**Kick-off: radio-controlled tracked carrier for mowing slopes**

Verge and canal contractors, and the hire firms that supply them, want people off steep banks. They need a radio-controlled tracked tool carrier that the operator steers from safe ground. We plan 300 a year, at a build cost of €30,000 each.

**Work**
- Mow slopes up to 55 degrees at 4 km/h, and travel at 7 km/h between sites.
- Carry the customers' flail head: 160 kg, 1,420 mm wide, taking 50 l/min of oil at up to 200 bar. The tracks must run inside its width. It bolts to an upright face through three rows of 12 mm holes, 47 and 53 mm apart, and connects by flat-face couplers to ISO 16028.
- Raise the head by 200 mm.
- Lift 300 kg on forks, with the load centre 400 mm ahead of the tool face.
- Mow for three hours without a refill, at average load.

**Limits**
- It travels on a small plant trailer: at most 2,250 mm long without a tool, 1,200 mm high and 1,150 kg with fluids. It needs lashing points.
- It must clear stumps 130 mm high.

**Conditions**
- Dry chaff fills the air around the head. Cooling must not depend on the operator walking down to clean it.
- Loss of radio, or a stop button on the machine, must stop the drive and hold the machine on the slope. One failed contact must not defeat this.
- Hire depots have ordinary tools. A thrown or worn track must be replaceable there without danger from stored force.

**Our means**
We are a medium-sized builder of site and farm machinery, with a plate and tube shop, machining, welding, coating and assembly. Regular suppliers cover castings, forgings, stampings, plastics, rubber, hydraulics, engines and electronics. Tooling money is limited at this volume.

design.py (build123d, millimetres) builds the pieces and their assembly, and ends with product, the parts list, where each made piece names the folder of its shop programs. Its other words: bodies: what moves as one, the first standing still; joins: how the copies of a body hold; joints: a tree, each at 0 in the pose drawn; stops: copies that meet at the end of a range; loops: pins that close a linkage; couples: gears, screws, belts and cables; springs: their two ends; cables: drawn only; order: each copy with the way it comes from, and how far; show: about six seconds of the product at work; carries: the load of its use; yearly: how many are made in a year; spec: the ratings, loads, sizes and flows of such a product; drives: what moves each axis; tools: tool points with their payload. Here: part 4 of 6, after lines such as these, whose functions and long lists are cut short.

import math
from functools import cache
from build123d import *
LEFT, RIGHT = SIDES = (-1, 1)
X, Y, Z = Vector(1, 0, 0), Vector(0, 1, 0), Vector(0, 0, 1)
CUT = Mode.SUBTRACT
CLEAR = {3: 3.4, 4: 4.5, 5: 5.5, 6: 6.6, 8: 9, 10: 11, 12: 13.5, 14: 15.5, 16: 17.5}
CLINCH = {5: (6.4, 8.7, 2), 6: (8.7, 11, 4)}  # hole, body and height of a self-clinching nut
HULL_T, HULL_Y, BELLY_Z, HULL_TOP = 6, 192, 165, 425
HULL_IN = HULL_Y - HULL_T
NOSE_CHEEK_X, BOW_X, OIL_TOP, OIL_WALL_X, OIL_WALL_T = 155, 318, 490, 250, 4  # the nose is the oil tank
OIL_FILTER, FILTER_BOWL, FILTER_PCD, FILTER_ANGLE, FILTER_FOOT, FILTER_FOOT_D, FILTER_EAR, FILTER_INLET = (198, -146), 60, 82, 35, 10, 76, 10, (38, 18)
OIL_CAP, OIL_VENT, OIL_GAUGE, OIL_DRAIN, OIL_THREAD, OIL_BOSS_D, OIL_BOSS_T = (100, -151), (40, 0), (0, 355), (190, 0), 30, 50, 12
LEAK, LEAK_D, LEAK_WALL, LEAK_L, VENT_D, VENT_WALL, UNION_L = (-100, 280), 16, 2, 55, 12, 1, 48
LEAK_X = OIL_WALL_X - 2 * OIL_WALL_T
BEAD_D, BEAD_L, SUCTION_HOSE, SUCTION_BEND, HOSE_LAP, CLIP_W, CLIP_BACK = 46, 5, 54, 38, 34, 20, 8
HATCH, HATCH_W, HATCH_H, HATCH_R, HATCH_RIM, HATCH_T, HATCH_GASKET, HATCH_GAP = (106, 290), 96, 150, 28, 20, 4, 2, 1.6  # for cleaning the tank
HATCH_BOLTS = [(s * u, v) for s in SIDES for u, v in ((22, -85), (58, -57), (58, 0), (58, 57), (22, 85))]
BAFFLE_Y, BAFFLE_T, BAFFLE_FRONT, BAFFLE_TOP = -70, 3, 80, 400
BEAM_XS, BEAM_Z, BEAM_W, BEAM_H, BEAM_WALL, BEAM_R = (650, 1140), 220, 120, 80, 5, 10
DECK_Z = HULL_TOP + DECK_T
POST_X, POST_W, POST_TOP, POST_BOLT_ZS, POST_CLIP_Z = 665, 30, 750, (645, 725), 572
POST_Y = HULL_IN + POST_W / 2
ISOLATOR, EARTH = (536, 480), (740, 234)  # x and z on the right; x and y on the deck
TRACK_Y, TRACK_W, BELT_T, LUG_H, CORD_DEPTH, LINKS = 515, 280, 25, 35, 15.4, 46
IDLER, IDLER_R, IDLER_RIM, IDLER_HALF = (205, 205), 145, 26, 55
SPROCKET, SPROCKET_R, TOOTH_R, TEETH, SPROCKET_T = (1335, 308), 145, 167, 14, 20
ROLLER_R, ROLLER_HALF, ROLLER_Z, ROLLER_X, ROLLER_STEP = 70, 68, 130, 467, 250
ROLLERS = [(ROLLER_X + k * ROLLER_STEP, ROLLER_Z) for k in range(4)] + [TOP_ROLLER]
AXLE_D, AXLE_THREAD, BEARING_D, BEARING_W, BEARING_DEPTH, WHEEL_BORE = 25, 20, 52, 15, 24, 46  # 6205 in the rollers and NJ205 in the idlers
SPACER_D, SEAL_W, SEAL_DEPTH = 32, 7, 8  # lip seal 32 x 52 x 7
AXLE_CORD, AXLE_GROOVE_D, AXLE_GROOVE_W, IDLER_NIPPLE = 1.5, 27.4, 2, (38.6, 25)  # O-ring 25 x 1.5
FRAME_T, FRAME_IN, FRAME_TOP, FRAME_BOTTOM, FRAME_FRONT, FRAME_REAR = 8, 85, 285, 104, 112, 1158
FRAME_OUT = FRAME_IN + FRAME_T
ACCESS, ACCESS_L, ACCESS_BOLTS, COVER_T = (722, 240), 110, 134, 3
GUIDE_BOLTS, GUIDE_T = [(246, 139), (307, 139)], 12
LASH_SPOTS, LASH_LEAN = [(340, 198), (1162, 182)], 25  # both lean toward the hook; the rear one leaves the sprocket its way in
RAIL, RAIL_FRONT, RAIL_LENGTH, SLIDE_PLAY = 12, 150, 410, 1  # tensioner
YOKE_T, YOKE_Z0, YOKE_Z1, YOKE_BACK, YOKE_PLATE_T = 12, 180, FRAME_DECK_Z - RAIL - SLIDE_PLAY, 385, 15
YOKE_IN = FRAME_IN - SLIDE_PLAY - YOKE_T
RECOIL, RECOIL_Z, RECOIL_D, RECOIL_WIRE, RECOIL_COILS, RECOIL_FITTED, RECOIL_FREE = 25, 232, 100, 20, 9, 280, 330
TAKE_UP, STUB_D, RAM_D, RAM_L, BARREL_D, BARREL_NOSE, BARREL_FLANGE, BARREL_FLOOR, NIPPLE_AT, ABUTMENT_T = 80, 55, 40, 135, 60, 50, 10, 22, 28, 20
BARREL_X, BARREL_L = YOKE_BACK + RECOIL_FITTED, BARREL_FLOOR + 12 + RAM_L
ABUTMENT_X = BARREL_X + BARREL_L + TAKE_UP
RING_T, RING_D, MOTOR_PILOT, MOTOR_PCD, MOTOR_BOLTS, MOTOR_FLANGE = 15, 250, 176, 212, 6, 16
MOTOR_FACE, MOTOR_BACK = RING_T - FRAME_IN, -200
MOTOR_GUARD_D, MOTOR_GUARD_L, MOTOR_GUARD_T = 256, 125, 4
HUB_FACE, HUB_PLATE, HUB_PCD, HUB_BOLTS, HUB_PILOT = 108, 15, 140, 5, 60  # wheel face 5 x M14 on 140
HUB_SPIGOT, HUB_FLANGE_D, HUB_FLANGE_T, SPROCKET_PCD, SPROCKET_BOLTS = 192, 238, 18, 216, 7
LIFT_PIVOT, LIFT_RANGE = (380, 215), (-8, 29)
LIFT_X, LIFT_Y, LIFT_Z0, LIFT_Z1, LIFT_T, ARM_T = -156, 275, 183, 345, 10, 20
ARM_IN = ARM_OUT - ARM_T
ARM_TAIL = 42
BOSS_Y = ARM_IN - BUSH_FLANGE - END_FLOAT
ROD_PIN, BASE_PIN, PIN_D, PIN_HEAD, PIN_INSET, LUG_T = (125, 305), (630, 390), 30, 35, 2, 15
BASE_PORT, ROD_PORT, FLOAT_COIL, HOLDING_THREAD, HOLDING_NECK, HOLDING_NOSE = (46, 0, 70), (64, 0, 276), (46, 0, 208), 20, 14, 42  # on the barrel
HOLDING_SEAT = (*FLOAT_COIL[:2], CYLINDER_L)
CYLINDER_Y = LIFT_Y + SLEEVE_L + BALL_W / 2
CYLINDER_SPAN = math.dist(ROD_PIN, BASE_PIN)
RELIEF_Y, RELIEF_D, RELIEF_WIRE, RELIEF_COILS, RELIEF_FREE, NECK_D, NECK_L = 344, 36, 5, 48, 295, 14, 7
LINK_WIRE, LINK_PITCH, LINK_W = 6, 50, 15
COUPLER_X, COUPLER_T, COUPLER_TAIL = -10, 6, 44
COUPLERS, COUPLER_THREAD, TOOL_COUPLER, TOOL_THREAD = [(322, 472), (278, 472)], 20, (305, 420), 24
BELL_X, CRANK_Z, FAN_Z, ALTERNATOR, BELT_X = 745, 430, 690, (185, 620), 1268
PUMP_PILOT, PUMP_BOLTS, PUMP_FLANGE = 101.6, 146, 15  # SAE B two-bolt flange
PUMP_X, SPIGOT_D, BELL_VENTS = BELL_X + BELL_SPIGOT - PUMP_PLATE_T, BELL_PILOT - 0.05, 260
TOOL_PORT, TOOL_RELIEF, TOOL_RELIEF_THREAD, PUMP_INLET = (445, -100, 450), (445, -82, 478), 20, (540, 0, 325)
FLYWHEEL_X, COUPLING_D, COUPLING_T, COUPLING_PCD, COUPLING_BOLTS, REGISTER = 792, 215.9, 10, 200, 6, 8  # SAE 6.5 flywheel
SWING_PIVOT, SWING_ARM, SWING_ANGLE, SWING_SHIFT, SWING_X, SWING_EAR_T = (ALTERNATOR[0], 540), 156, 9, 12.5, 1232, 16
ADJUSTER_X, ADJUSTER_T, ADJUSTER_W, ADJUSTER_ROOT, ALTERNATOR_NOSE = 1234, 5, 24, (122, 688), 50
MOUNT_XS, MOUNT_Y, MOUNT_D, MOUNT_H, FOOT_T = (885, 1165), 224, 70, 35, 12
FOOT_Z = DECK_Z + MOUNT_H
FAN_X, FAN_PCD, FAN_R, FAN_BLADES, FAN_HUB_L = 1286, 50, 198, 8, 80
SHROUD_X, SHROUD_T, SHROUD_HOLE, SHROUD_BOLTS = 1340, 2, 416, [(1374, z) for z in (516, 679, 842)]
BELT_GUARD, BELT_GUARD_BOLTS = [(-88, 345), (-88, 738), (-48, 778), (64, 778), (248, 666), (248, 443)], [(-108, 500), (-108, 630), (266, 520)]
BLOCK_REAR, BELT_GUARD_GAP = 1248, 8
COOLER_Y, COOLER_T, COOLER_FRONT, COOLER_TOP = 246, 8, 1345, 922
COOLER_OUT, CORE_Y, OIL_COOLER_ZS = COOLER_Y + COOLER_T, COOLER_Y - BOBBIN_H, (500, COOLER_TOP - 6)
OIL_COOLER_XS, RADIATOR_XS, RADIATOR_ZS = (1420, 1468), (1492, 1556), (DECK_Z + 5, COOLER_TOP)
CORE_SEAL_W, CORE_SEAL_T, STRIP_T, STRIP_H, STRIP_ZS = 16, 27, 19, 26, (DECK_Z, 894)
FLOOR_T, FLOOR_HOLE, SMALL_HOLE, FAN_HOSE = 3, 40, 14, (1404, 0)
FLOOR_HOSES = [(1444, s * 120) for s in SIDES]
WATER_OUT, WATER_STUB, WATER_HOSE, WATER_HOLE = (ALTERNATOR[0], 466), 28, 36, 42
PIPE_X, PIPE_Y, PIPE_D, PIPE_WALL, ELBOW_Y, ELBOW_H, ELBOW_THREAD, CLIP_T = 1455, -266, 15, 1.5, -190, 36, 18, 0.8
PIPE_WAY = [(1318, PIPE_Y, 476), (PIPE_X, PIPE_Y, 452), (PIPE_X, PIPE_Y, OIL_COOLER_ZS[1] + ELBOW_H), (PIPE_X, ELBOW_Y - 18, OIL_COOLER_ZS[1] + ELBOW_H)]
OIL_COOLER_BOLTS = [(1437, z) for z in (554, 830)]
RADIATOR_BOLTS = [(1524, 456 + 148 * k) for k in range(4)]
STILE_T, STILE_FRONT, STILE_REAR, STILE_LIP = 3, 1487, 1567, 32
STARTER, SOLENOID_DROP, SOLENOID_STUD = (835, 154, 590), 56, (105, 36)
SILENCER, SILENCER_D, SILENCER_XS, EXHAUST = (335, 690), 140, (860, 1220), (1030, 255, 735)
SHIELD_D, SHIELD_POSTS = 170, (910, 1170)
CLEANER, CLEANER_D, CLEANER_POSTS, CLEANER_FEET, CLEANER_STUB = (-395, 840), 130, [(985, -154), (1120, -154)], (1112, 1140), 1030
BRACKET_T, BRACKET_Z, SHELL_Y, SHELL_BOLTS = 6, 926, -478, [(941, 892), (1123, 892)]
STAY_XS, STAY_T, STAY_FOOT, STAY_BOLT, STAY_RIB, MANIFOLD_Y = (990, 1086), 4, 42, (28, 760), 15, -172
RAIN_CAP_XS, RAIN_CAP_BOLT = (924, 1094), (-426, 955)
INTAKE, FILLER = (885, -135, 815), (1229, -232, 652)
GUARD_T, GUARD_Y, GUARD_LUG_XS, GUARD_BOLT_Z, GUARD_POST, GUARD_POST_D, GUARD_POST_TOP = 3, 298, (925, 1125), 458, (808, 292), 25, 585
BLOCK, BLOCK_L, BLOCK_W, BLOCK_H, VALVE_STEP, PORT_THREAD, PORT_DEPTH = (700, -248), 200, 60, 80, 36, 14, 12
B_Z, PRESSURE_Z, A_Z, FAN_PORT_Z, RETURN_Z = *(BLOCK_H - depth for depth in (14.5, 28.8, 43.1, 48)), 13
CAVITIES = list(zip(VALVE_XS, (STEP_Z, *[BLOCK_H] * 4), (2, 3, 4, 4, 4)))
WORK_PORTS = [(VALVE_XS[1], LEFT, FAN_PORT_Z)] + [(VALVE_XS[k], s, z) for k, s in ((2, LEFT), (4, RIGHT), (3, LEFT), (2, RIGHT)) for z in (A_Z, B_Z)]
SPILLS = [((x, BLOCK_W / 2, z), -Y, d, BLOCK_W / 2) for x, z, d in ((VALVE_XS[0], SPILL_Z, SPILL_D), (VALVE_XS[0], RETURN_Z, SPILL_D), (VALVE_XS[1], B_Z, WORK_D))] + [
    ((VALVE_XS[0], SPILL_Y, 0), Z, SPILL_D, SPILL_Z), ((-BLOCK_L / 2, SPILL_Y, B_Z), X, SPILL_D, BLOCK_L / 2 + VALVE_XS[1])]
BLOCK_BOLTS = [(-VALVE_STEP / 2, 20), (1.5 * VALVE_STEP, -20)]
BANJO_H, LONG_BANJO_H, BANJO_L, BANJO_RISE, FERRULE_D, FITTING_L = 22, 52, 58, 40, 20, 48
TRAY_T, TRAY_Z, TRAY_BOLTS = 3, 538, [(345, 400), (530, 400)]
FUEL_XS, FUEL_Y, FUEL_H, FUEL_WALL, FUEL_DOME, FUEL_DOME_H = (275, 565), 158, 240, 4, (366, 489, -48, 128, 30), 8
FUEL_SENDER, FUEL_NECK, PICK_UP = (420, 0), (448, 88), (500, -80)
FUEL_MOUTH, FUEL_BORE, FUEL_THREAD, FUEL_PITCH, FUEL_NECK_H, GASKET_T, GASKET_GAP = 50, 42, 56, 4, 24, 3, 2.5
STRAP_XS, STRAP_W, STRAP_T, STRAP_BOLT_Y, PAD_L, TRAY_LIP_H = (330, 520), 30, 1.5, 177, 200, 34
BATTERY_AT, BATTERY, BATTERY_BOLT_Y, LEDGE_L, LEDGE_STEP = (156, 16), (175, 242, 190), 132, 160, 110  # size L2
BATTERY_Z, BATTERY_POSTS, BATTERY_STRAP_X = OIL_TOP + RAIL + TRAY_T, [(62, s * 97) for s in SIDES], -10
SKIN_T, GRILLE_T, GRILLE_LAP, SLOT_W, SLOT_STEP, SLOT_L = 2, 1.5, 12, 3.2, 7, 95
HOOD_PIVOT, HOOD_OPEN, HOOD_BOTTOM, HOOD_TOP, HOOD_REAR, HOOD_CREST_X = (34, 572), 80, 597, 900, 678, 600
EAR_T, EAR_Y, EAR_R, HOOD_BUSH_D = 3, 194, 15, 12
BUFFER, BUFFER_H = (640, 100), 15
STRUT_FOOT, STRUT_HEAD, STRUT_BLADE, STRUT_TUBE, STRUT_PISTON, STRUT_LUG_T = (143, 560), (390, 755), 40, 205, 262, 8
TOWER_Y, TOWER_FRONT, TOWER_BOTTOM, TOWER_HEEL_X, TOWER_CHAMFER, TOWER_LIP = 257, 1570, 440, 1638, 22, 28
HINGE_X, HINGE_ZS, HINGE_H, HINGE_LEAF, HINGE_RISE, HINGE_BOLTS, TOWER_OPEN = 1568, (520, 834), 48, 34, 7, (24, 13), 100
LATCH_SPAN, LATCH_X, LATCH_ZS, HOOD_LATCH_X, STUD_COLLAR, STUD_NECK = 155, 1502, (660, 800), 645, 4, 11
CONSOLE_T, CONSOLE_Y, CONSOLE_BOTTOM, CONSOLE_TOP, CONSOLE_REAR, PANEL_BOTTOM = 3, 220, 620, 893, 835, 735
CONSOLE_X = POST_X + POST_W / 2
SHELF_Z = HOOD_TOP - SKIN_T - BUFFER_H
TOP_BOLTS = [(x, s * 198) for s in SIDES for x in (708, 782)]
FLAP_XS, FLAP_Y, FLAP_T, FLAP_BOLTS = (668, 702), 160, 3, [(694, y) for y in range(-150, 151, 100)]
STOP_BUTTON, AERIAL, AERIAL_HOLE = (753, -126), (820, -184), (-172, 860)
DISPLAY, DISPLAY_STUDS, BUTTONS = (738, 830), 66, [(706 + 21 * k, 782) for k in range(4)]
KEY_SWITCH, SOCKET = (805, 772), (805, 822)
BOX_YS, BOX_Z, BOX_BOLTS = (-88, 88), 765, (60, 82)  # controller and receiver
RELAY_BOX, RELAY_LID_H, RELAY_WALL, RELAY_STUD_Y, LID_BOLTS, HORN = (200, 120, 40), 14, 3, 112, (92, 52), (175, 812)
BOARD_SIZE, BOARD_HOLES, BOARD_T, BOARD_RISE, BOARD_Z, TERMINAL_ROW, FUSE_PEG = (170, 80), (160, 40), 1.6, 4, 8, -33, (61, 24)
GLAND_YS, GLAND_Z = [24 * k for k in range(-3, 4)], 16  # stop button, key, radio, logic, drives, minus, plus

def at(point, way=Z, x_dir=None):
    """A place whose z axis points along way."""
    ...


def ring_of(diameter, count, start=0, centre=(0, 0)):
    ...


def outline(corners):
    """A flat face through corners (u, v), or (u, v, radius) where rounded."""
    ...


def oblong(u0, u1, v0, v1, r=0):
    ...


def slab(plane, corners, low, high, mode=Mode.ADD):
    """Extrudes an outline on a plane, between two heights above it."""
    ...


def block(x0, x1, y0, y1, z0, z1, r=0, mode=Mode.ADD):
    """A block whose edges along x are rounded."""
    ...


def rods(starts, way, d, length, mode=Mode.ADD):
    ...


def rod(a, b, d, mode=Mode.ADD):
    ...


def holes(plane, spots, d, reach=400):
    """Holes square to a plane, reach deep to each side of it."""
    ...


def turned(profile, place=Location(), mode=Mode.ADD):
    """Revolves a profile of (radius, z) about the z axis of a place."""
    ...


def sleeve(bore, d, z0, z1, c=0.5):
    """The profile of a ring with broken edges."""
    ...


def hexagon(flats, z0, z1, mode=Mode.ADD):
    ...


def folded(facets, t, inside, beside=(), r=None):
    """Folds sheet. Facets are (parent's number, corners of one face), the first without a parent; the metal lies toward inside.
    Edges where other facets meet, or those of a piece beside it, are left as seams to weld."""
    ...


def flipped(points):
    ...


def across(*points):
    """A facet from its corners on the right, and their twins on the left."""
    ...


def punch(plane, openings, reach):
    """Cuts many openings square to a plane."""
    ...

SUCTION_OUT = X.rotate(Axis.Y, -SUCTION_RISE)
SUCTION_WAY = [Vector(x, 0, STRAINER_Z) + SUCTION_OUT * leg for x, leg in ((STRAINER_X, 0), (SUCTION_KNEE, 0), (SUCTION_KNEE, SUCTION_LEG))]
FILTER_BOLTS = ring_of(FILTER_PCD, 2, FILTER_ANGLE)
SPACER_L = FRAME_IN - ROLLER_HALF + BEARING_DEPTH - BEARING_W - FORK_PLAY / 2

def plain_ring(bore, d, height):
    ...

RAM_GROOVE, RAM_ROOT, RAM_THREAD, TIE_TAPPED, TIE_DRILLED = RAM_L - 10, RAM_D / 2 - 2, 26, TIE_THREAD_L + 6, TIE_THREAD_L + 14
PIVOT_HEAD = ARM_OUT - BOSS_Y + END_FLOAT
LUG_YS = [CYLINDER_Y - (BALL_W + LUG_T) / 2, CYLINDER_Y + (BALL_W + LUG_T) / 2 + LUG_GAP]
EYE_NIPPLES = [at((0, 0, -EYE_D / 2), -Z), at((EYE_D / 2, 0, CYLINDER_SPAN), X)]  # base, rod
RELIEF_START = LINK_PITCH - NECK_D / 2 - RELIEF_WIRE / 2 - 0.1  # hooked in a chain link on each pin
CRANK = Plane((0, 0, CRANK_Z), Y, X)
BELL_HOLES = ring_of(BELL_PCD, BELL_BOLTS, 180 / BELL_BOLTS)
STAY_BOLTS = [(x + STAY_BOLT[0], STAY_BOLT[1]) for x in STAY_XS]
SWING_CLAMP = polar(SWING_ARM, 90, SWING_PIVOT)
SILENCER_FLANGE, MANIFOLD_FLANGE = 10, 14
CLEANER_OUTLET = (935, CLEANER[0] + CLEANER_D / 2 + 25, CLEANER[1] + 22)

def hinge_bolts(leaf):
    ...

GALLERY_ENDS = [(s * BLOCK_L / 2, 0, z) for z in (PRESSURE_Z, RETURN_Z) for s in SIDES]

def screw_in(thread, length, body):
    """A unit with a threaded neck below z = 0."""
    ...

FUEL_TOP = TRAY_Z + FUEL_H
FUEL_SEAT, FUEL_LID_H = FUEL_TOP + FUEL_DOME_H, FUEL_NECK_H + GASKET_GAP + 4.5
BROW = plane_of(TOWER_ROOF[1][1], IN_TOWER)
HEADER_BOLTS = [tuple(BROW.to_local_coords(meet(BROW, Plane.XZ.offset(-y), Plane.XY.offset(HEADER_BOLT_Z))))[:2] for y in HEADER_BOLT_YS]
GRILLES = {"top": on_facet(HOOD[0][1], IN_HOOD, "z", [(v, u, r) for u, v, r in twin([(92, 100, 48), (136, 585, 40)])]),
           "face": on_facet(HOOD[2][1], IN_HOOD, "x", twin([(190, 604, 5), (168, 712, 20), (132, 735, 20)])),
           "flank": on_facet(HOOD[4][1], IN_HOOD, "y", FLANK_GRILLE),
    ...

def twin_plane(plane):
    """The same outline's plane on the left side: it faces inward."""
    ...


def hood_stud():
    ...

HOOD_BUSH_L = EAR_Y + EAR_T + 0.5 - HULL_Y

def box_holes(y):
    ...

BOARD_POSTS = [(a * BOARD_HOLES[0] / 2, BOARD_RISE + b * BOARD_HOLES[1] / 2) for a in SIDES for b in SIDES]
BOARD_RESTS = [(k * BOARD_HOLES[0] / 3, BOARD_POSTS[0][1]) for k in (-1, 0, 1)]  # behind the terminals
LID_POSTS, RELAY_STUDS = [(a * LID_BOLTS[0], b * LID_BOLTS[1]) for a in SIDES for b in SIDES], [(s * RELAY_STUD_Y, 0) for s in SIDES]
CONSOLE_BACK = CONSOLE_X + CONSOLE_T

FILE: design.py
@cache
def make_console():
    y, top, shelf = CONSOLE_Y, CONSOLE_TOP, SHELF_Z - CONSOLE_T
    side = [(CONSOLE_X, y, PANEL_BOTTOM + 20), (CONSOLE_X, y, top), (CONSOLE_REAR, y, top), (CONSOLE_REAR, y, PANEL_BOTTOM + 15), (CONSOLE_REAR - 20, y, PANEL_BOTTOM), (CONSOLE_X + 30, y, PANEL_BOTTOM)]
    ledge = [(CONSOLE_X + 12, y, top), (800, y, top), (800, y - 36, top), (CONSOLE_X + 12, y - 36, top)]
    with BuildPart() as p:
        folded([(None, across((CONSOLE_X, y, CONSOLE_BOTTOM), (CONSOLE_X, y, shelf))), (0, side), (1, ledge), (0, flipped(side)), (3, flipped(ledge)),
                (0, across((CONSOLE_X, 130, shelf), (BUFFER[0] - 20, 130, shelf)))], CONSOLE_T, (760, 0, 800))
        web, panel = Plane.YZ.offset(CONSOLE_X), Plane.XZ.offset(y)
        holes(web, [(s * POST_Y, z) for s in SIDES for z in POST_BOLT_ZS], CLEAR[8], 4)
        holes(web, [h for box in BOX_YS for h in box_holes(box)], CLINCH[5][0], 4)
        holes(web, [(y, BOX_Z) for y, _ in RELAY_STUDS], 5, 4)
        holes(web, [HORN], CLINCH[6][0], 4)
        holes(web, [AERIAL_HOLE], SMALL_HOLE, 4)
        holes(Plane.XY.offset(top), TOP_BOLTS, CLINCH[6][0], 4)
        holes(Plane.XY.offset(SHELF_Z), [(BUFFER[0], s * BUFFER[1]) for s in SIDES], CLINCH[6][0], 4)
        punch(panel, [oblong(DISPLAY[0] - 26, DISPLAY[0] + 26, DISPLAY[1] - 18, DISPLAY[1] + 18, 3)], 4)
        holes(panel, [(DISPLAY[0] + s * DISPLAY_STUDS / 2, DISPLAY[1]) for s in SIDES], CLEAR[4], 4)
        holes(panel, BUTTONS, 10.3, 4)
        holes(panel, [KEY_SWITCH, SOCKET], 20.5, 4)
    return p.part


@cache
def make_top_cover():
    x0, x1, y, z = CONSOLE_BACK + 1, CONSOLE_REAR + 5, CONSOLE_Y + SKIN_T, CONSOLE_TOP + SKIN_T
    top = across((x0, y, z), (x1, y, z))
    side = [top[0], top[1], (x1, y, z - 16), (x0, y, z - 16)]
    with BuildPart() as p:
        folded([(None, top), (0, side), (0, flipped(side)), (0, across((x1, y, z), (x1, y, z - 16)))], SKIN_T, (760, 0, 800))
        holes(Plane.XY.offset(z), TOP_BOLTS + FLAP_BOLTS, CLEAR[6], 3)
        holes(Plane.XY.offset(z), [STOP_BUTTON], 22.4, 3)
        holes(Plane.XY.offset(z), [AERIAL], 10.3, 3)
    return p.part


FLAP = oblong(*FLAP_XS, -FLAP_Y, FLAP_Y, 8)


@cache
def make_hood_flap():
    """Bridges the gap between top cover and hood, and keeps rain off the relay box."""
    with BuildPart() as p:
        slab(Plane.XY, FLAP, 0, FLAP_T)
        holes(Plane.XY, FLAP_BOLTS, CLEAR[6])
    return p.part


@cache
def make_stop_button():
    return screw_in(22, 42, [(14.5, 0), (14.5, 4), (11, 6), (11, 22), (0, 22)])


@cache
def make_stop_mushroom():
    with BuildPart() as p:
        turned([(0, 22), (13, 22), (14, 32), (19, 35), (19, 44, 4), (0, 46)])
    return p.part


@cache
def make_aerial():
    return screw_in(10, 16, [(8, 0), (8, 4), (4, 10), (2.5, 34), (1.5, 36), (1.5, 66), (0, 66)])


@cache
def make_push_button():
    return screw_in(10, 20, [(8.5, 0), (8.5, 3), (5.5, 4), (5.5, 7, 2), (0, 7)])


@cache
def make_key_switch():
    with BuildPart() as p:
        add(screw_in(20, 40, [(14, 0), (13, 6), (0, 6)]))
        slab(Plane.YZ, [(-4, 5), (4, 5), (12, 18, 5), (12, 34, 8), (-12, 34, 8), (-12, 18, 5)], -2, 2)
    return p.part


@cache
def make_service_socket():
    return screw_in(20, 28, [(15, 0), (15, 6), (16, 6), (16, 14, 3), (0, 14)])


@cache
def make_isolator():
    with BuildPart() as p:
        add(screw_in(20, 14, [(22, 0), (22, 8), (12, 10), (12, 20), (0, 20)]))
        block(-24, 24, -4, 4, 16, 34, 3)
    return p.part


@cache
def make_display():
    with BuildPart() as p:
        slab(Plane.XY, oblong(-42, 42, -28, 28, 6), 0, 8)
        slab(Plane.XY, oblong(-33, 33, -19, 19, 2), 6.5, 8, CUT)
        slab(Plane.XY, oblong(-25.5, 25.5, -17.5, 17.5, 3), -26, 0)
        rods([(s * DISPLAY_STUDS / 2, 0, 0) for s in SIDES], -Z, 4, 10)
    return p.part


@cache
def make_display_glass():
    with BuildPart() as p:
        slab(Plane.XY, oblong(-33, 33, -19, 19, 2), 6.5, 7.5)
    return p.part


def sealed_box(depth):
    """A case on a foot plate, its keyed sockets on the lower side."""
    w, h = BOX_BOLTS
    slab(Plane.XY, oblong(-w - 9, w + 9, -h - 9, h + 9, 8), 0, 5)
    slab(Plane.XY, oblong(-w - 6, w + 6, 12 - h, h - 12, 10), 0, depth)
    for x in (-24, 24):
        slab(Plane.XY, oblong(x - 19, x + 19, -h - 18, 14 - h, 2), 10, 34)
    holes(Plane.XY, [(a * w, b * h) for a in SIDES for b in SIDES], CLEAR[5])


@cache
def make_controller():
    with BuildPart() as p:
        sealed_box(38)
        for x in range(-54, 55, 12):
            block(x - 1.5, x + 1.5, -55, 55, 37, 46)
    return p.part


@cache
def make_receiver():
    with BuildPart() as p:
        sealed_box(56)
        slab(Plane.XY, oblong(-48, 48, -30, 56, 6), 54.5, 56, CUT)
        rod((0, 69, 30), (0, 84, 30), 12)
    return p.part


@cache
def make_relay_board():
    w, h = BOARD_SIZE
    with BuildPart() as p:
        slab(Plane.XY, oblong(-w / 2, w / 2, -h / 2, h / 2), 0, BOARD_T)
        holes(Plane.XY, [(x, y - BOARD_RISE) for x, y in BOARD_POSTS], 3.2)
        holes(Plane.XY, [FUSE_PEG], 2.4)
    return p.part


def box_rim(inward, notch=0):
    """The relay box's outline; a notch takes it inside the posts of the lid's screws."""
    w, h = RELAY_BOX[0] / 2 - inward, RELAY_BOX[1] / 2 - inward
    quarter = [(w, h - notch, 1), (w - notch, h - notch, 5), (w - notch, h, 1)] if notch else [(w, h, 6)]
    return [(a * u, b * v, r) for a, b in ((1, 1), (-1, 1), (-1, -1), (1, -1)) for u, v, r in quarter[::a * b]]


@cache
def make_relay_box():
    _, h, depth = RELAY_BOX
    with BuildPart() as p:
        slab(Plane.XY, box_rim(0), 0, depth)
        slab(Plane.XY, oblong(-RELAY_STUD_Y - 9, RELAY_STUD_Y + 9, -14, 14, 6), 0, RELAY_WALL)
        slab(Plane.XY, box_rim(RELAY_WALL + 1, 11), RELAY_WALL, depth, CUT)
        rods([(*post, 1) for post in BOARD_POSTS + BOARD_RESTS], Z, 8, BOARD_Z - 1)
        rods([(*post, BOARD_Z) for post in BOARD_POSTS], -Z, 3, 6, CUT)
        rods([(*post, depth) for post in LID_POSTS], -Z, 4, 10, CUT)
        rods([(x, -h / 2, GLAND_Z) for x in GLAND_YS], Y, 12, 8, CUT)
        holes(Plane.XY, RELAY_STUDS, CLEAR[5])
    return p.part


def lid_groove(low, high, mode=Mode.ADD):
    groove = Face(outline(box_rim(1, 11)).outer_wire(), [outline(box_rim(3, 11)).outer_wire()])
    extrude(Plane.XY.offset(low) * groove, high - low, dir=Z, mode=mode)


@cache
def make_relay_lid():
    with BuildPart() as p:
        slab(Plane.XY, box_rim(0), 0, RELAY_LID_H)
        slab(Plane.XY, box_rim(RELAY_WALL + 1, 11), 0, RELAY_LID_H - RELAY_WALL, CUT)
        lid_groove(0, 2, CUT)
        holes(Plane.XY, LID_POSTS, CLEAR[4])
    return p.part


@cache
def make_lid_seal():
    with BuildPart() as p:
        lid_groove(-0.5, 2)
    return p.part


@cache
def make_gland():
    with BuildPart() as p:
        add(screw_in(12, 8, [(6, 0), (6, 5.5), (8.3, 5.5), (8.3, 16), (6, 22), (0, 22)]))
        hexagon(15, 0, 3.5)
        holes(Plane.XY, [(0, 0)], 6.5)
    return p.part


@cache
def make_horn():
    return screw_in(6, 8, [(9, 0), (9, 8), (20, 10), (24, 22), (36, 24), (36, 32), (30, 32), (28, 38, 3), (0, 38)])


def grommet(hole, t):
    r, lip = hole / 2, min(hole / 10, 2)
    with BuildPart() as p:
        turned([(r - 2, -t - 2), (r, -t - 2), (r + lip, -t - 0.5), (r + lip, -t), (r, -t), (r, 0), (r + 2, 0), (r + 2, 2), (r - 2, 2)])
    return p.part


@cache
def make_shroud_grommet():
    return grommet(WATER_HOLE, SHROUD_T)


@cache
def make_small_grommet():
    return grommet(SMALL_HOLE, CONSOLE_T)


@cache
def make_floor_grommet():
    return grommet(FLOOR_HOLE, FLOOR_T)


# ---------------------------------------------------------------- standard parts

FLATS = {4: 7, 5: 8, 6: 10, 8: 13, 10: 16, 12: 18, 14: 21, 20: 30, 22: 30, 24: 32}
HEAD = {5: 3.5, 6: 4, 8: 5.3, 10: 6.4, 12: 7.5, 14: 8.8}
NUT, LOCK_NUT = {4: 3.2, 5: 4.7, 6: 5.2, 8: 6.8, 20: 18}, {5: 6.2, 6: 7, 8: 9.2, 20: 24}
SOCKET_HEAD = {4: 7, 5: 8.5, 6: 10, 8: 13, 10: 16, 12: 18}


@cache
def make_screw(standard, d, length):
    with BuildPart() as p:
        if standard == "ISO4017":
            hexagon(FLATS[d], 0, HEAD[d])
        elif standard == "ISO4762":
            turned(sleeve(0, SOCKET_HEAD[d], 0, d, 0.3))
            hexagon(0.8 * d, d / 2, d, CUT)
        else:
            turned([(0, 0), (0.88 * d, 0), (0.88 * d, 0.55 * d, 0.45 * d), (0, 0.55 * d)])
        rod((0, 0, 0), (0, 0, -length), d)
    return p.part


@cache
def make_nut(d, height=None):
    with BuildPart() as p:
        hexagon(FLATS[d], 0, height or NUT[d])
        holes(Plane.XY, [(0, 0)], d)
    return p.part


@cache
def make_lock_nut(d):
    with BuildPart() as p:
        hexagon(FLATS[d], 0, NUT[d])
        turned([(0, NUT[d]), (0.47 * FLATS[d], NUT[d]), (0.4 * FLATS[d], LOCK_NUT[d]), (0, LOCK_NUT[d])])
        holes(Plane.XY, [(0, 0)], d)
    return p.part


@cache
def make_clinch_nut(d):
    hole, body, height = CLINCH[d]
    with BuildPart() as p:
        turned([(d / 2, -0.9), (hole / 2, -0.9), (hole / 2, 0), (body / 2, 0), (body / 2, height), (d / 2, height)])
    return p.part


@cache
def make_stud(d, length):
    with BuildPart() as p:
        rod((0, 0, 0), (0, 0, length), d)
    return p.part


@cache
def make_washer(bore, d, t):
    return plain_ring(bore, d, t)


# ---------------------------------------------------------------- places of the copies, left before right

def pair(y, x=0, z=0):
    return [Pos(x, s * y, z) for s in SIDES]


def facing(spots, y, way=1, sides=SIDES):
    """Places at (x, z) on both sides, their axes pointing outward, or inward with way -1."""
    return [at((x, s * y, z), Y * (s * way)) for s in sides for x, z in spots]


def upright(spots, z, way=1):
    return [at((x, y, z), Z * way) for x, y in spots]


def lengthwise(spots, x, way=1):
    return [at((x, y, z), X * way) for y, z in spots]


def on_each(places, spots, z, way=1):
    """Places round each of several places."""
    return [p * at((*spot, z), Z * way) for p in places for spot in spots]


def both_faces(places, z):
    return [p * at((0, 0, s * z), Z * s) for p in places for s in SIDES]


def grille_places(name):
    plane = GRILLES[name][0]
    return [Location(twin_plane(plane).offset(-GRILLE_T))] * (name in ("flank", "side")) + [Location(plane)]


HERE = [Location()]
ON_CRANK, ON_FAN, ON_ALTERNATOR = [Location(CRANK)], [at((0, 0, FAN_Z), X)], [at((0, *ALTERNATOR), X)]
ON_ROLLERS, ON_IDLERS, ON_SPROCKETS = facing(ROLLERS, TRACK_Y), facing([IDLER], TRACK_Y), facing([SPROCKET], TRACK_Y)
ON_BEARINGS = both_faces(ON_ROLLERS, ROLLER_HALF - BEARING_DEPTH) + both_faces(ON_IDLERS, IDLER_HALF - BEARING_DEPTH)
ON_RECOIL = lambda x: [at((x, s * TRACK_Y, RECOIL_Z), X, Y * s) for s in SIDES]
ROD_WAY = Vector(ROD_PIN[0] - BASE_PIN[0], 0, ROD_PIN[1] - BASE_PIN[1]).normalized()
ON_CYLINDERS = lambda y: [at((BASE_PIN[0], s * y, BASE_PIN[1]), ROD_WAY, Z) for s in SIDES]
ON_COUPLERS = lambda spots, x, way: [at((x, s * y, z), X * way, Z) for s in SIDES for y, z in spots]
MOUNTS = [(x, s * MOUNT_Y) for s in SIDES for x in MOUNT_XS]
ON_BLOCK, ON_BATTERY = Pos(*BLOCK, DECK_Z), Pos(*BATTERY_AT, BATTERY_Z)
ON_VALVES = [ON_BLOCK * Pos(x, 0, top) for x, top, _ in CAVITIES]
forward = lambda rise: Vector(-1, 0, math.tan(math.radians(rise)))
ON_PORTS = [ON_BLOCK * at((x, s * BLOCK_W / 2, z), Y * s, forward(BANJO_RISE * (k in (1, 2, 3, 4)))) for k, (x, s, z) in enumerate(WORK_PORTS)]
ON_GALLERIES = [ON_BLOCK * at(end, (end[0], 0, 0), Y + Z * math.tan(math.radians(90 - BANJO_RISE)) * (end[2] == RETURN_Z)) for end in GALLERY_ENDS]
ON_POSTS = [ON_BATTERY * at((*post, BATTERY[2] - 22), Z) for post in BATTERY_POSTS]
STRAP_BOLTS = [(x, s * STRAP_BOLT_Y) for x in STRAP_XS for s in SIDES]
BATTERY_BOLTS = [(BATTERY_AT[0] + BATTERY_STRAP_X, BATTERY_AT[1] + s * BATTERY_BOLT_Y) for s in SIDES]
BUFFERS = [(BUFFER[0], s * BUFFER[1]) for s in SIDES]
BOSS_Z, DRAIN_Z = OIL_TOP + OIL_BOSS_T, BELLY_Z + HULL_T - OIL_BOSS_T
ON_RELAY_BOX, ON_FILTER = [at((CONSOLE_BACK, 0, BOX_Z), X)], upright([OIL_FILTER], BOSS_Z)
ON_FUEL_NECKS = upright([FUEL_NECK, FUEL_SENDER], FUEL_SEAT)
ON_RAIN_CAP = lambda depth, way: [at((x - s * depth, *RAIN_CAP_BOLT), X * s * way, Y * s * way) for x, s in zip(RAIN_CAP_XS, SIDES)]
ON_BOXES = [at((CONSOLE_X, y, BOX_Z), -X, -Y) for y in BOX_YS]
ON_HINGES = [Pos(HINGE_X, -TOWER_Y, z) for z in HINGE_ZS]
ON_PANEL = lambda spots, way=1: facing(spots, CONSOLE_Y - CONSOLE_T * (way < 0), way, [LEFT])
ON_BUSHES = facing([HOOD_PIVOT], HULL_Y) + facing([STRUT_FOOT, STRUT_HEAD], HULL_IN, -1, [RIGHT])
STRUT_Y = HULL_IN - (EAR_Y + EAR_T / 2 - HULL_Y)
ON_STRUT = at((STRUT_FOOT[0], STRUT_Y, STRUT_FOOT[1]), (STRUT_HEAD[0] - STRUT_FOOT[0], 0, STRUT_HEAD[1] - STRUT_FOOT[1]), Z)
ON_HATCH, ON_EYES = lengthwise([HATCH], OIL_WALL_X), facing([ROD_PIN, BASE_PIN], CYLINDER_Y)
TOP_Z = CONSOLE_TOP + SKIN_T
OUTER_Y, INNER_Y = TRACK_Y + FRAME_OUT, TRACK_Y - FRAME_OUT
STUD_Y = hood_stud().origin.Y
TOWER_STUDS = [(LATCH_X + LATCH_SPAN, z) for z in LATCH_ZS]

PLACES = {
    "Belly": HERE, "Nose plate": HERE, "Oil tank wall": HERE,
    "Tank boss": upright([OIL_CAP, OIL_VENT], OIL_TOP) + lengthwise([OIL_GAUGE], OIL_WALL_X) + upright([OIL_DRAIN], DRAIN_Z),
    "Suction pipe": HERE, "Suction bead": [at(SUCTION_WAY[-1], -SUCTION_OUT)], "Vent pipe": HERE, "Leak pipe": lengthwise([LEAK], LEAK_X), "Leak union": lengthwise([LEAK], LEAK_X + LEAK_L),
    "Strainer": [at(SUCTION_WAY[0], X)], "Suction hose": HERE,
    "Suction clip": [at(end - way * CLIP_BACK, -way, up) for end, way, up in ((SUCTION_WAY[-1], SUCTION_OUT, Z), (Vector(PUMP_INLET), -Z, Y))],
    "Hatch ring": ON_HATCH, "Hatch gasket": on_each(ON_HATCH, [(0, 0)], OIL_BOSS_T), "Hatch cover": on_each(ON_HATCH, [(0, 0)], OIL_BOSS_T + HATCH_GAP),
    "Baffle": [Pos(0, BAFFLE_Y, 0)], "Filter flange": upright([OIL_FILTER], OIL_TOP),
    "Hull side": pair(HULL_Y - HULL_T / 2), "Hose grommet": pair(HULL_Y - HULL_T / 2),
    "Cross member": [Pos(x, 0, BEAM_Z) for x in BEAM_XS],
    "Left deck": [Pos(0, 0, HULL_TOP)], "Right deck": [Pos(0, 0, HULL_TOP)],
    "Console post": pair(POST_Y, POST_X, DECK_Z),
    "Guard post": pair(GUARD_POST[1], GUARD_POST[0], DECK_Z),
    "Post cap": pair(GUARD_POST[1], GUARD_POST[0], GUARD_POST_TOP),
    "Guard lug": [Pos(x, s * (GUARD_Y - FRAME_T / 2), DECK_Z) for s in SIDES for x in GUARD_LUG_XS] + [Pos(HOOD_LATCH_X, STUD_Y - FRAME_T / 2, DECK_Z)],
    "Side guard": pair(GUARD_Y + GUARD_T / 2),
    "Cooler side": pair(COOLER_Y + COOLER_T / 2), "Cooler floor": [Pos(0, 0, DECK_Z)], "Cooler tie": HERE,
    "Pivot bar": facing([LIFT_PIVOT], 0, 1, [RIGHT]),
    "Inner lug": pair(LUG_YS[0]), "Outer lug": pair(LUG_YS[1]),
    "Inner plate": pair(INNER_Y + FRAME_T / 2),
    "Outer plate": pair(OUTER_Y - FRAME_T / 2), "Roller cheek": pair(OUTER_Y - FRAME_T / 2),
    "Frame deck": pair(TRACK_Y),
    "Abutment": lengthwise([(s * TRACK_Y, RECOIL_Z) for s in SIDES], ABUTMENT_X),
    "Yoke rail": [Pos(RAIL_FRONT + RAIL_LENGTH / 2, s * (TRACK_Y + w * (FRAME_IN - RAIL / 2)), z) for s in SIDES for w in SIDES for z in (YOKE_Z0 - SLIDE_PLAY - RAIL / 2, YOKE_Z1 + SLIDE_PLAY + RAIL / 2)],
    "Motor ring": facing([SPROCKET], TRACK_Y - FRAME_IN),
    "Motor guard": [at((SPROCKET[0], s * INNER_Y, SPROCKET[1]), Y * -s, Z) for s in SIDES],
    "Motor brace": pair(INNER_Y - MOTOR_GUARD_L + FRAME_T),
    "Lashing lug": [at((x, s * OUTER_Y, z), Y * s, Z.rotate(Axis.Y, -end * LASH_LEAN)) for s in SIDES for (x, z), end in zip(LASH_SPOTS, SIDES)],
    "Access cover": facing([ACCESS], OUTER_Y),
    "Track guide": pair(TRACK_Y + FRAME_IN - GUIDE_T / 2),
    "Track": pair(TRACK_Y),
    "Roller": ON_ROLLERS, "Roller axle": ON_ROLLERS, "Idler": ON_IDLERS, "Idler axle": ON_IDLERS,
    "Roller spacer": on_each(ON_ROLLERS, [(0, 0)], BEARING_DEPTH - ROLLER_HALF),
    "Idler spacer": on_each(ON_IDLERS, [(0, 0)], BEARING_DEPTH - IDLER_HALF),
    "Bearing inner": ON_BEARINGS[:-4], "Bearing outer": ON_BEARINGS[:-4], "Idler bearing inner": ON_BEARINGS[-4:], "Idler bearing outer": ON_BEARINGS[-4:],
    "Lip seal": on_each(ON_BEARINGS, [(0, 0)], BEARING_DEPTH - SEAL_DEPTH),
    "Seal spacer": on_each(ON_BEARINGS[:-4], [(0, 0)], BEARING_W),
    "Idler sleeve": on_each(ON_BEARINGS[-4:], [(0, 0)], BEARING_W), "Sleeve seal": on_each(ON_BEARINGS[-4:], [(0, 0)], BEARING_W + SPACER_L / 2),
    "Axle washer": both_faces(ON_ROLLERS, FRAME_OUT),
    "Axle nut": both_faces(ON_ROLLERS, FRAME_OUT + 3),
    "Yoke arm": [Pos(0, s * (TRACK_Y + w * (YOKE_IN + YOKE_T / 2)), 0) for s in SIDES for w in SIDES],
    "Yoke plate": lengthwise([(s * TRACK_Y, RECOIL_Z) for s in SIDES], YOKE_BACK - YOKE_PLATE_T), "Yoke stub": ON_RECOIL(YOKE_BACK), "Recoil spring": ON_RECOIL(YOKE_BACK),
    "Tension ram": on_each(ON_RECOIL(ABUTMENT_X), [(0, 0)], 0, -1), "Ram seal": ON_RECOIL(ABUTMENT_X - RAM_GROOVE), "Tension barrel": ON_RECOIL(BARREL_X),
    "Tie screw": on_each(ON_RECOIL(BARREL_X), [(0, 0)], -BARREL_NOSE, -1),
    "Grease nipple": (facing([(BARREL_X + NIPPLE_AT, RECOIL_Z)], TRACK_Y + BARREL_D / 2) + lengthwise([(s * (ARM_IN + ARM_T / 2), LIFT_PIVOT[1]) for s in SIDES], LIFT_PIVOT[0] + ARM_TAIL)
                      + [p * at((-IDLER_NIPPLE[0], 0, IDLER_NIPPLE[1]), -X) for p in ON_IDLERS]),
    "Wheel motor": ON_SPROCKETS, "Motor shaft": ON_SPROCKETS, "Sprocket hub": ON_SPROCKETS, "Sprocket": ON_SPROCKETS,
    "Lift plate": HERE, "Lift rib": [Pos(0, 0, LIFT_Z0)],
    "Lift arm": pair(ARM_IN + ARM_T / 2),
    "Pivot bush": facing([LIFT_PIVOT], ARM_IN),
    "Pivot pin": facing([LIFT_PIVOT], BOSS_Y),
    "Rod pin": facing([ROD_PIN], ARM_IN + PIN_INSET),
    "Base pin": facing([BASE_PIN], LUG_YS[0] - LUG_T / 2 + PIN_INSET),
    "Rod sleeve": facing([ROD_PIN], LIFT_Y),
    "Pin washer": facing([ROD_PIN], ARM_IN, -1) + facing([BASE_PIN], LUG_YS[0] - LUG_T / 2, -1),
    "Pin nut": facing([ROD_PIN], ARM_IN - 3, -1) + facing([BASE_PIN], LUG_YS[0] - LUG_T / 2 - 3, -1),
    "Cylinder barrel": ON_CYLINDERS(CYLINDER_Y), "Cylinder rod": ON_CYLINDERS(CYLINDER_Y), "Counterbalance valve": [p * Pos(HOLDING_SEAT) for p in ON_CYLINDERS(CYLINDER_Y)],
    "Eye bearing inner": ON_EYES, "Eye bearing outer": ON_EYES, "Eye nipple": [p * nipple for p in ON_CYLINDERS(CYLINDER_Y) for nipple in EYE_NIPPLES[::-1]],

    "Chain link": [p * Pos(0, 0, z) for z in (CYLINDER_SPAN + NECK_D / 2, LINK_PITCH - NECK_D / 2) for p in ON_CYLINDERS(RELIEF_Y)],
    "Relief spring": [p * Pos(0, 0, RELIEF_START) * Rot(0, 0, 90) for p in ON_CYLINDERS(RELIEF_Y)],
    "Coupler plate": [Pos(COUPLER_X, 0, 0) * Rot(0, 0, 90 - 90 * s) for s in SIDES],
    "Coupler": ON_COUPLERS(COUPLERS, COUPLER_X - COUPLER_T / 2, -1), "Tool coupler": ON_COUPLERS([TOOL_COUPLER], COUPLER_X - COUPLER_T / 2, -1),
    "Coupler nut": ON_COUPLERS(COUPLERS, COUPLER_X + COUPLER_T / 2, 1), "Tool coupler nut": ON_COUPLERS([TOOL_COUPLER], COUPLER_X + COUPLER_T / 2, 1),
    "Hose end": ON_COUPLERS(COUPLERS, COUPLER_X + 27, 1), "Tool hose end": ON_COUPLERS([TOOL_COUPLER], COUPLER_X + 27, 1),
    "Engine": HERE, "Injection pump": HERE, "Fan belt": HERE, "Silencer": HERE, "Heat shield": HERE,
    "Oil filler cap": [at(FILLER, -Y)],
    "Filter can": [at((861, -190, 690), -Z)],
    "Starter": [at(STARTER, X, Y)], "Cable clip": [at((POST_X, HULL_IN, POST_CLIP_Z), -Y, Z)],
    "Alternator": ON_ALTERNATOR, "Alternator pulley": ON_ALTERNATOR, "Fan pulley": ON_FAN,
    "Belt adjuster": HERE, "Adjuster washer": lengthwise([ADJUSTER_ROOT, SWING_CLAMP], ADJUSTER_X - ADJUSTER_T, -1),
    "Crankshaft": ON_CRANK, "Coupling": ON_CRANK, "Pump shaft": ON_CRANK,
    "Fan": on_each(ON_FAN, [(0, 0)], FAN_X),
    "Pump plate": on_each(ON_CRANK, [(0, 0)], PUMP_X),
    "Travel pump": HERE, "Tool pump": HERE, "Gear pump": HERE, "Tool relief valve": [at(TOOL_RELIEF)],
    "Engine mount": upright(MOUNTS, DECK_Z),
    "Air cleaner": HERE, "Intake hose": HERE, "Cleaner bracket": HERE, "Cleaner stay": [Pos(x, 0, 0) for x in STAY_XS], "Rain cap": HERE, "Cap lug": ON_RAIN_CAP(SKIN_T, -1), "Cleaner guard": HERE,
    "Hose clip": [at(Vector(CLEANER_OUTLET) - Y * 14, Y, -X), at(Vector(INTAKE) - Z * 16, Z, X)],
    "Lifting eye": upright(CLEANER_POSTS[1:], BRACKET_Z),
    "Radiator": HERE, "Oil cooler": HERE, "Fan shroud": HERE, "Hinge stile": HERE, "Latch stile": HERE,
    "Oil cooler seal": facing([(OIL_COOLER_XS[1] - CORE_SEAL_W / 2 - 1, sum(OIL_COOLER_ZS) / 2)], CORE_Y),
    "Radiator seal": facing([(x - s * (CORE_SEAL_W / 2 + 1), sum(RADIATOR_ZS) / 2) for x, s in zip(RADIATOR_XS, SIDES)], CORE_Y), "Radiator strip": [Pos(RADIATOR_XS[1], 0, z) for z in STRIP_ZS],
    "Cooler mount": facing(OIL_COOLER_BOLTS, CORE_Y) + facing(RADIATOR_BOLTS, CORE_Y), "Shroud grommet": lengthwise([WATER_OUT], SHROUD_X + SHROUD_T),
    "Cooler elbow": [at((PIPE_X, ELBOW_Y, OIL_COOLER_ZS[1]), Z, -Y)], "Return pipe": HERE, "Pipe clip": facing(OIL_COOLER_BOLTS, COOLER_OUT, 1, [LEFT]),
    "Return union": [at(PIPE_WAY[0], Vector(PIPE_WAY[0]) - Vector(PIPE_WAY[1]))],
    "Fan guard": [at((SHROUD_X, 0, FAN_Z), -X, Z)], "Fan screen": HERE, "Belt guard": HERE, "Belt guard face": HERE,
    "Valve block": [ON_BLOCK],
    "Unloading valve": ON_VALVES[:1], "Fan valve": ON_VALVES[1:2], "Lift valve": ON_VALVES[2:3], "Auxiliary valve": ON_VALVES[3:],
    "Banjo": ON_PORTS[:5] + ON_GALLERIES[::3] + [p * at(ROD_PORT, X, -Z) for p in ON_CYLINDERS(CYLINDER_Y)],
    "Long banjo": ON_PORTS[5:7], "Hose fitting": ON_PORTS[7:], "Gallery plug": ON_GALLERIES[1:3], "Spill plug": [ON_BLOCK * at(start, -way) for start, way, _, _ in SPILLS],
    "Oil filter": ON_FILTER, "Oil filter head": ON_FILTER, "Return hose end": [ON_FILTER[0] * at((FILTER_INLET[0], 0, FILTER_INLET[1]), X, -Z)],
    "Oil cap": upright([OIL_CAP], BOSS_Z), "Oil breather": upright([OIL_VENT], BOSS_Z), "Level switch": lengthwise([OIL_GAUGE], OIL_WALL_X + OIL_BOSS_T),
    "Drain plug": upright([OIL_DRAIN], DRAIN_Z, -1),
    "Tank tray": HERE, "Fuel tank": HERE,
    "Fuel neck": ON_FUEL_NECKS, "Fuel gasket": on_each(ON_FUEL_NECKS, [(0, 0)], FUEL_NECK_H), "Fuel cap": ON_FUEL_NECKS[:1], "Fuel sender": ON_FUEL_NECKS[1:],
    "Fuel pick-up": upright([PICK_UP], TRAY_Z + FUEL_WALL),
    "Tank strap": [Pos(x, 0, TRAY_Z) for x in STRAP_XS],
    "Battery": [ON_BATTERY], "Battery strap": [ON_BATTERY * Pos(BATTERY_STRAP_X, 0, 0)], "Battery tray": [ON_BATTERY],
    "Battery ledge": [ON_BATTERY * Pos(0, k * LEDGE_STEP, -TRAY_T - RAIL / 2) for k in (-1, 0, 1)],
    "Strap pad": [Pos(x, 0, FUEL_TOP) for x in STRAP_XS] + [ON_BATTERY * Pos(BATTERY_STRAP_X, 0, BATTERY[2])],
    "Tank pad": ([at((x, s * FUEL_Y, TRAY_Z + FUEL_H / 2), Y * s) for x in STRAP_XS for s in SIDES]
                 + [at((x, 0, TRAY_Z + TRAY_LIP_H - STRAP_W / 2), X * s, Z) for x, s in zip(FUEL_XS, SIDES)]),
    "Minus terminal": ON_POSTS[:1], "Fused terminal": ON_POSTS[1:],
    "Isolator": facing([ISOLATOR], HULL_Y + TRAY_T, 1, [RIGHT]), "Earth lug": upright([EARTH], DECK_Z),
    "Hood": HERE, "Tower back": HERE, "Tower roof": HERE, "Tower header": HERE, "Header nut": on_each([Location(BROW)], HEADER_BOLTS, -SKIN_T, -1),
    "Hood top grille": grille_places("top"), "Hood face grille": grille_places("face"), "Hood flank grille": grille_places("flank"),
    "Tower roof grille": grille_places("roof"), "Tower brow grille": grille_places("brow"), "Tower side grille": grille_places("side"), "Tower back grille": grille_places("back"),
    "Hinge ear": pair(EAR_Y + EAR_T / 2), "Hood rib": [Pos(HOOD_REAR - SKIN_T / 2, 0, 0) * Rot(0, 0, 90 - 90 * s) for s in SIDES],
    "Hood bush": ON_BUSHES, "Hood washer": on_each(ON_BUSHES, [(0, 0)], HOOD_BUSH_L),
    "Hood nut": on_each(ON_BUSHES[:3], [(0, 0)], -HULL_T, -1),
    "Strut lug": [Pos(0, HULL_IN + STRUT_LUG_T / 2, 0)], "Strut rod": [ON_STRUT], "Strut tube": [ON_STRUT],
    "Buffer": upright(BUFFERS, SHELF_Z),
    "Hinge fixed leaf": ON_HINGES, "Hinge moving leaf": ON_HINGES,
    "Hinge nut": facing(hinge_bolts(1), TOWER_Y - SKIN_T, -1, [LEFT]),
    "Door seal": pair(TOWER_Y - 18, STILE_REAR, TOWER_BOTTOM),
    "Latch stud": facing([(LATCH_X, z) for z in LATCH_ZS] + TOWER_STUDS, TOWER_Y, 1, [RIGHT]) + [at((HOOD_LATCH_X, STUD_Y, GUARD_BOLT_Z), Y), Location(hood_stud())],
    "Stud nut": facing(TOWER_STUDS, TOWER_Y - SKIN_T, -1, [RIGHT]) + [at(hood_stud().offset(-SKIN_T).origin, -hood_stud().z_dir)],
    "Latch strap": facing([(LATCH_X, z) for z in LATCH_ZS], TOWER_Y + STUD_COLLAR + 1.5, 1, [RIGHT]) + [at((HOOD_LATCH_X, STUD_Y + STUD_COLLAR + 1.5, GUARD_BOLT_Z), Y, Z)],
    "Console": HERE, "Top cover": HERE, "Hood flap": [Pos(0, 0, TOP_Z)], "Flap nut": upright(FLAP_BOLTS, CONSOLE_TOP, -1),
    "Clinch nut": (upright(STRAP_BOLTS, TRAY_Z - TRAY_T, -1) + upright(BATTERY_BOLTS, BATTERY_Z - TRAY_T, -1)
                   + upright(TOP_BOLTS, CONSOLE_TOP - CONSOLE_T, -1) + upright(BUFFERS, SHELF_Z - CONSOLE_T, -1) + lengthwise([HORN], CONSOLE_X, -1)),
    "Small clinch nut": lengthwise([h for y in BOX_YS for h in box_holes(y)], CONSOLE_BACK),
    "Stop button": upright([STOP_BUTTON], TOP_Z), "Stop mushroom": upright([STOP_BUTTON], TOP_Z),
    "Stop nut": upright([STOP_BUTTON], CONSOLE_TOP, -1),
    "Aerial": upright([AERIAL], TOP_Z),
    "Push button": ON_PANEL(BUTTONS), "Key switch": ON_PANEL([KEY_SWITCH]), "Service socket": ON_PANEL([SOCKET]),
    "Button nut": ON_PANEL(BUTTONS, -1) + upright([AERIAL], CONSOLE_TOP, -1),
    "Panel nut": ON_PANEL([KEY_SWITCH, SOCKET], -1) + facing([ISOLATOR], HULL_Y, -1, [RIGHT]),
    "Display": ON_PANEL([DISPLAY]), "Display glass": ON_PANEL([DISPLAY]),
    "Display nut": ON_PANEL([(DISPLAY[0] + s * DISPLAY_STUDS / 2, DISPLAY[1]) for s in SIDES], -1),
    "Controller": ON_BOXES[:1], "Receiver": ON_BOXES[1:],
    "Relay box": ON_RELAY_BOX, "Box stud": on_each(ON_RELAY_BOX, RELAY_STUDS, -CONSOLE_T), "Box nut": on_each(ON_RELAY_BOX, RELAY_STUDS, RELAY_WALL),
    "Relay board": on_each(ON_RELAY_BOX, [(0, BOARD_RISE)], BOARD_Z),
    "Relay lid": on_each(ON_RELAY_BOX, [(0, 0)], RELAY_BOX[2]), "Lid seal": on_each(ON_RELAY_BOX, [(0, 0)], RELAY_BOX[2]),
    "Gland": [ON_RELAY_BOX[0] * at((y, -RELAY_BOX[1] / 2, GLAND_Z), -Y) for y in GLAND_YS], "Horn": lengthwise([HORN], CONSOLE_BACK),
    "Small grommet": lengthwise([AERIAL_HOLE], CONSOLE_BACK) + upright([FAN_HOSE], DECK_Z), "Floor grommet": upright(FLOOR_HOSES, DECK_Z),
}

HEX, SOCKET_CAP, BUTTON_HEAD = "ISO4017", "ISO4762", "ISO7380"
SCREWS = {  # standard, thread, length, places; class 10.9 from M10 up, and locked with threadlocker where no lock nut or lock washer holds them
    "Motor screw": (SOCKET_CAP, 12, 30, on_each(ON_SPROCKETS, ring_of(MOTOR_PCD, MOTOR_BOLTS), MOTOR_FACE + MOTOR_FLANGE)),
    "Sprocket screw": (SOCKET_CAP, 10, 35, on_each(ON_SPROCKETS, ring_of(SPROCKET_PCD, SPROCKET_BOLTS), -SPROCKET_T / 2, -1)),
    "Wheel bolt": (HEX, 14, 35, on_each(ON_SPROCKETS, ring_of(HUB_PCD, HUB_BOLTS, 180), HUB_FACE + HUB_PLATE)),
    "Access screw": (BUTTON_HEAD, 8, 12, facing([(ACCESS[0] + s * ACCESS_BOLTS / 2, ACCESS[1]) for s in SIDES], OUTER_Y + COVER_T)),
    "Guide screw": (HEX, 10, 20, facing(GUIDE_BOLTS, OUTER_Y)),
    "Ram screw": (HEX, 12, 40, ON_RECOIL(ABUTMENT_X + ABUTMENT_T)),
    "Pivot screw": (HEX, 12, 80, facing([LIFT_PIVOT], BOSS_Y + PIVOT_HEAD + 6)),
    "Coupling screw": (SOCKET_CAP, 8, 25, on_each(ON_CRANK, ring_of(COUPLING_PCD, COUPLING_BOLTS), FLYWHEEL_X - COUPLING_T, -1)),
    "Bell screw": (HEX, 10, 30, on_each(ON_CRANK, BELL_HOLES, PUMP_X, -1)),
    "Pump screw": (SOCKET_CAP, 12, 30, on_each(ON_CRANK, ring_of(PUMP_BOLTS, 2), PUMP_X - PUMP_FLANGE, -1)),
    "Fan screw": (SOCKET_CAP, 8, 80, on_each(ON_FAN, ring_of(FAN_PCD, 4), FAN_X + FAN_HUB_L - 12)),
    "Alternator pivot screw": (HEX, 10, 30, lengthwise([SWING_PIVOT], SWING_X - SWING_EAR_T, -1)),
    "Adjuster screw": (HEX, 8, 20, on_each(PLACES["Adjuster washer"], [(0, 0)], 1.6)),
    "Mount screw": (HEX, 10, 20, upright(MOUNTS, HULL_TOP, -1)),
    "Foot screw": (HEX, 10, 25, upright(MOUNTS, FOOT_Z + FOOT_T)),
    "Silencer screw": (HEX, 8, 25, facing([(EXHAUST[0] + s * 44, EXHAUST[2]) for s in SIDES], EXHAUST[1] - MANIFOLD_FLANGE, -1, [RIGHT])),
    "Shield screw": (HEX, 6, 12, facing([(x, SILENCER[1]) for x in SHIELD_POSTS], SILENCER[0] + SHIELD_D / 2, 1, [RIGHT])),
    "Bracket screw": (HEX, 12, 25, upright(CLEANER_POSTS[:1], BRACKET_Z)),
    "Stay screw": (HEX, 8, 20, facing(STAY_BOLTS, STAY_T - MANIFOLD_Y, 1, [LEFT])),
    "Cleaner screw": (HEX, 8, 20, upright([(x, CLEANER[0]) for x in CLEANER_FEET], BRACKET_Z)),
    "Shell screw": (HEX, 6, 10, facing(SHELL_BOLTS, -SHELL_Y, 1, [LEFT])),
    "Cap screw": (HEX, 6, 10, ON_RAIN_CAP(0, 1)),
    "Shroud screw": (HEX, 6, 10, facing(SHROUD_BOLTS, COOLER_OUT + SHROUD_T)),
    "Belt guard screw": (HEX, 6, 12, lengthwise(BELT_GUARD_BOLTS, BLOCK_REAR + SKIN_T)),
    "Oil cooler screw": (HEX, 8, 16, on_each(PLACES["Pipe clip"], [(0, 0)], CLIP_T) + facing(OIL_COOLER_BOLTS, COOLER_OUT, 1, [RIGHT])),
    "Radiator screw": (BUTTON_HEAD, 8, 20, facing(RADIATOR_BOLTS, TOWER_Y)),
    "Guard screw": (HEX, 8, 12, facing([(x, GUARD_BOLT_Z) for x in GUARD_LUG_XS], GUARD_Y + GUARD_T)),
    "Block screw": (SOCKET_CAP, 8, 90, on_each([ON_BLOCK], BLOCK_BOLTS, BLOCK_H)),
    "Filter screw": (SOCKET_CAP, 8, 20, on_each(ON_FILTER, FILTER_BOLTS, FILTER_FOOT)),
    "Hatch screw": (HEX, 8, 16, on_each(PLACES["Hatch cover"], HATCH_BOLTS, HATCH_T)),
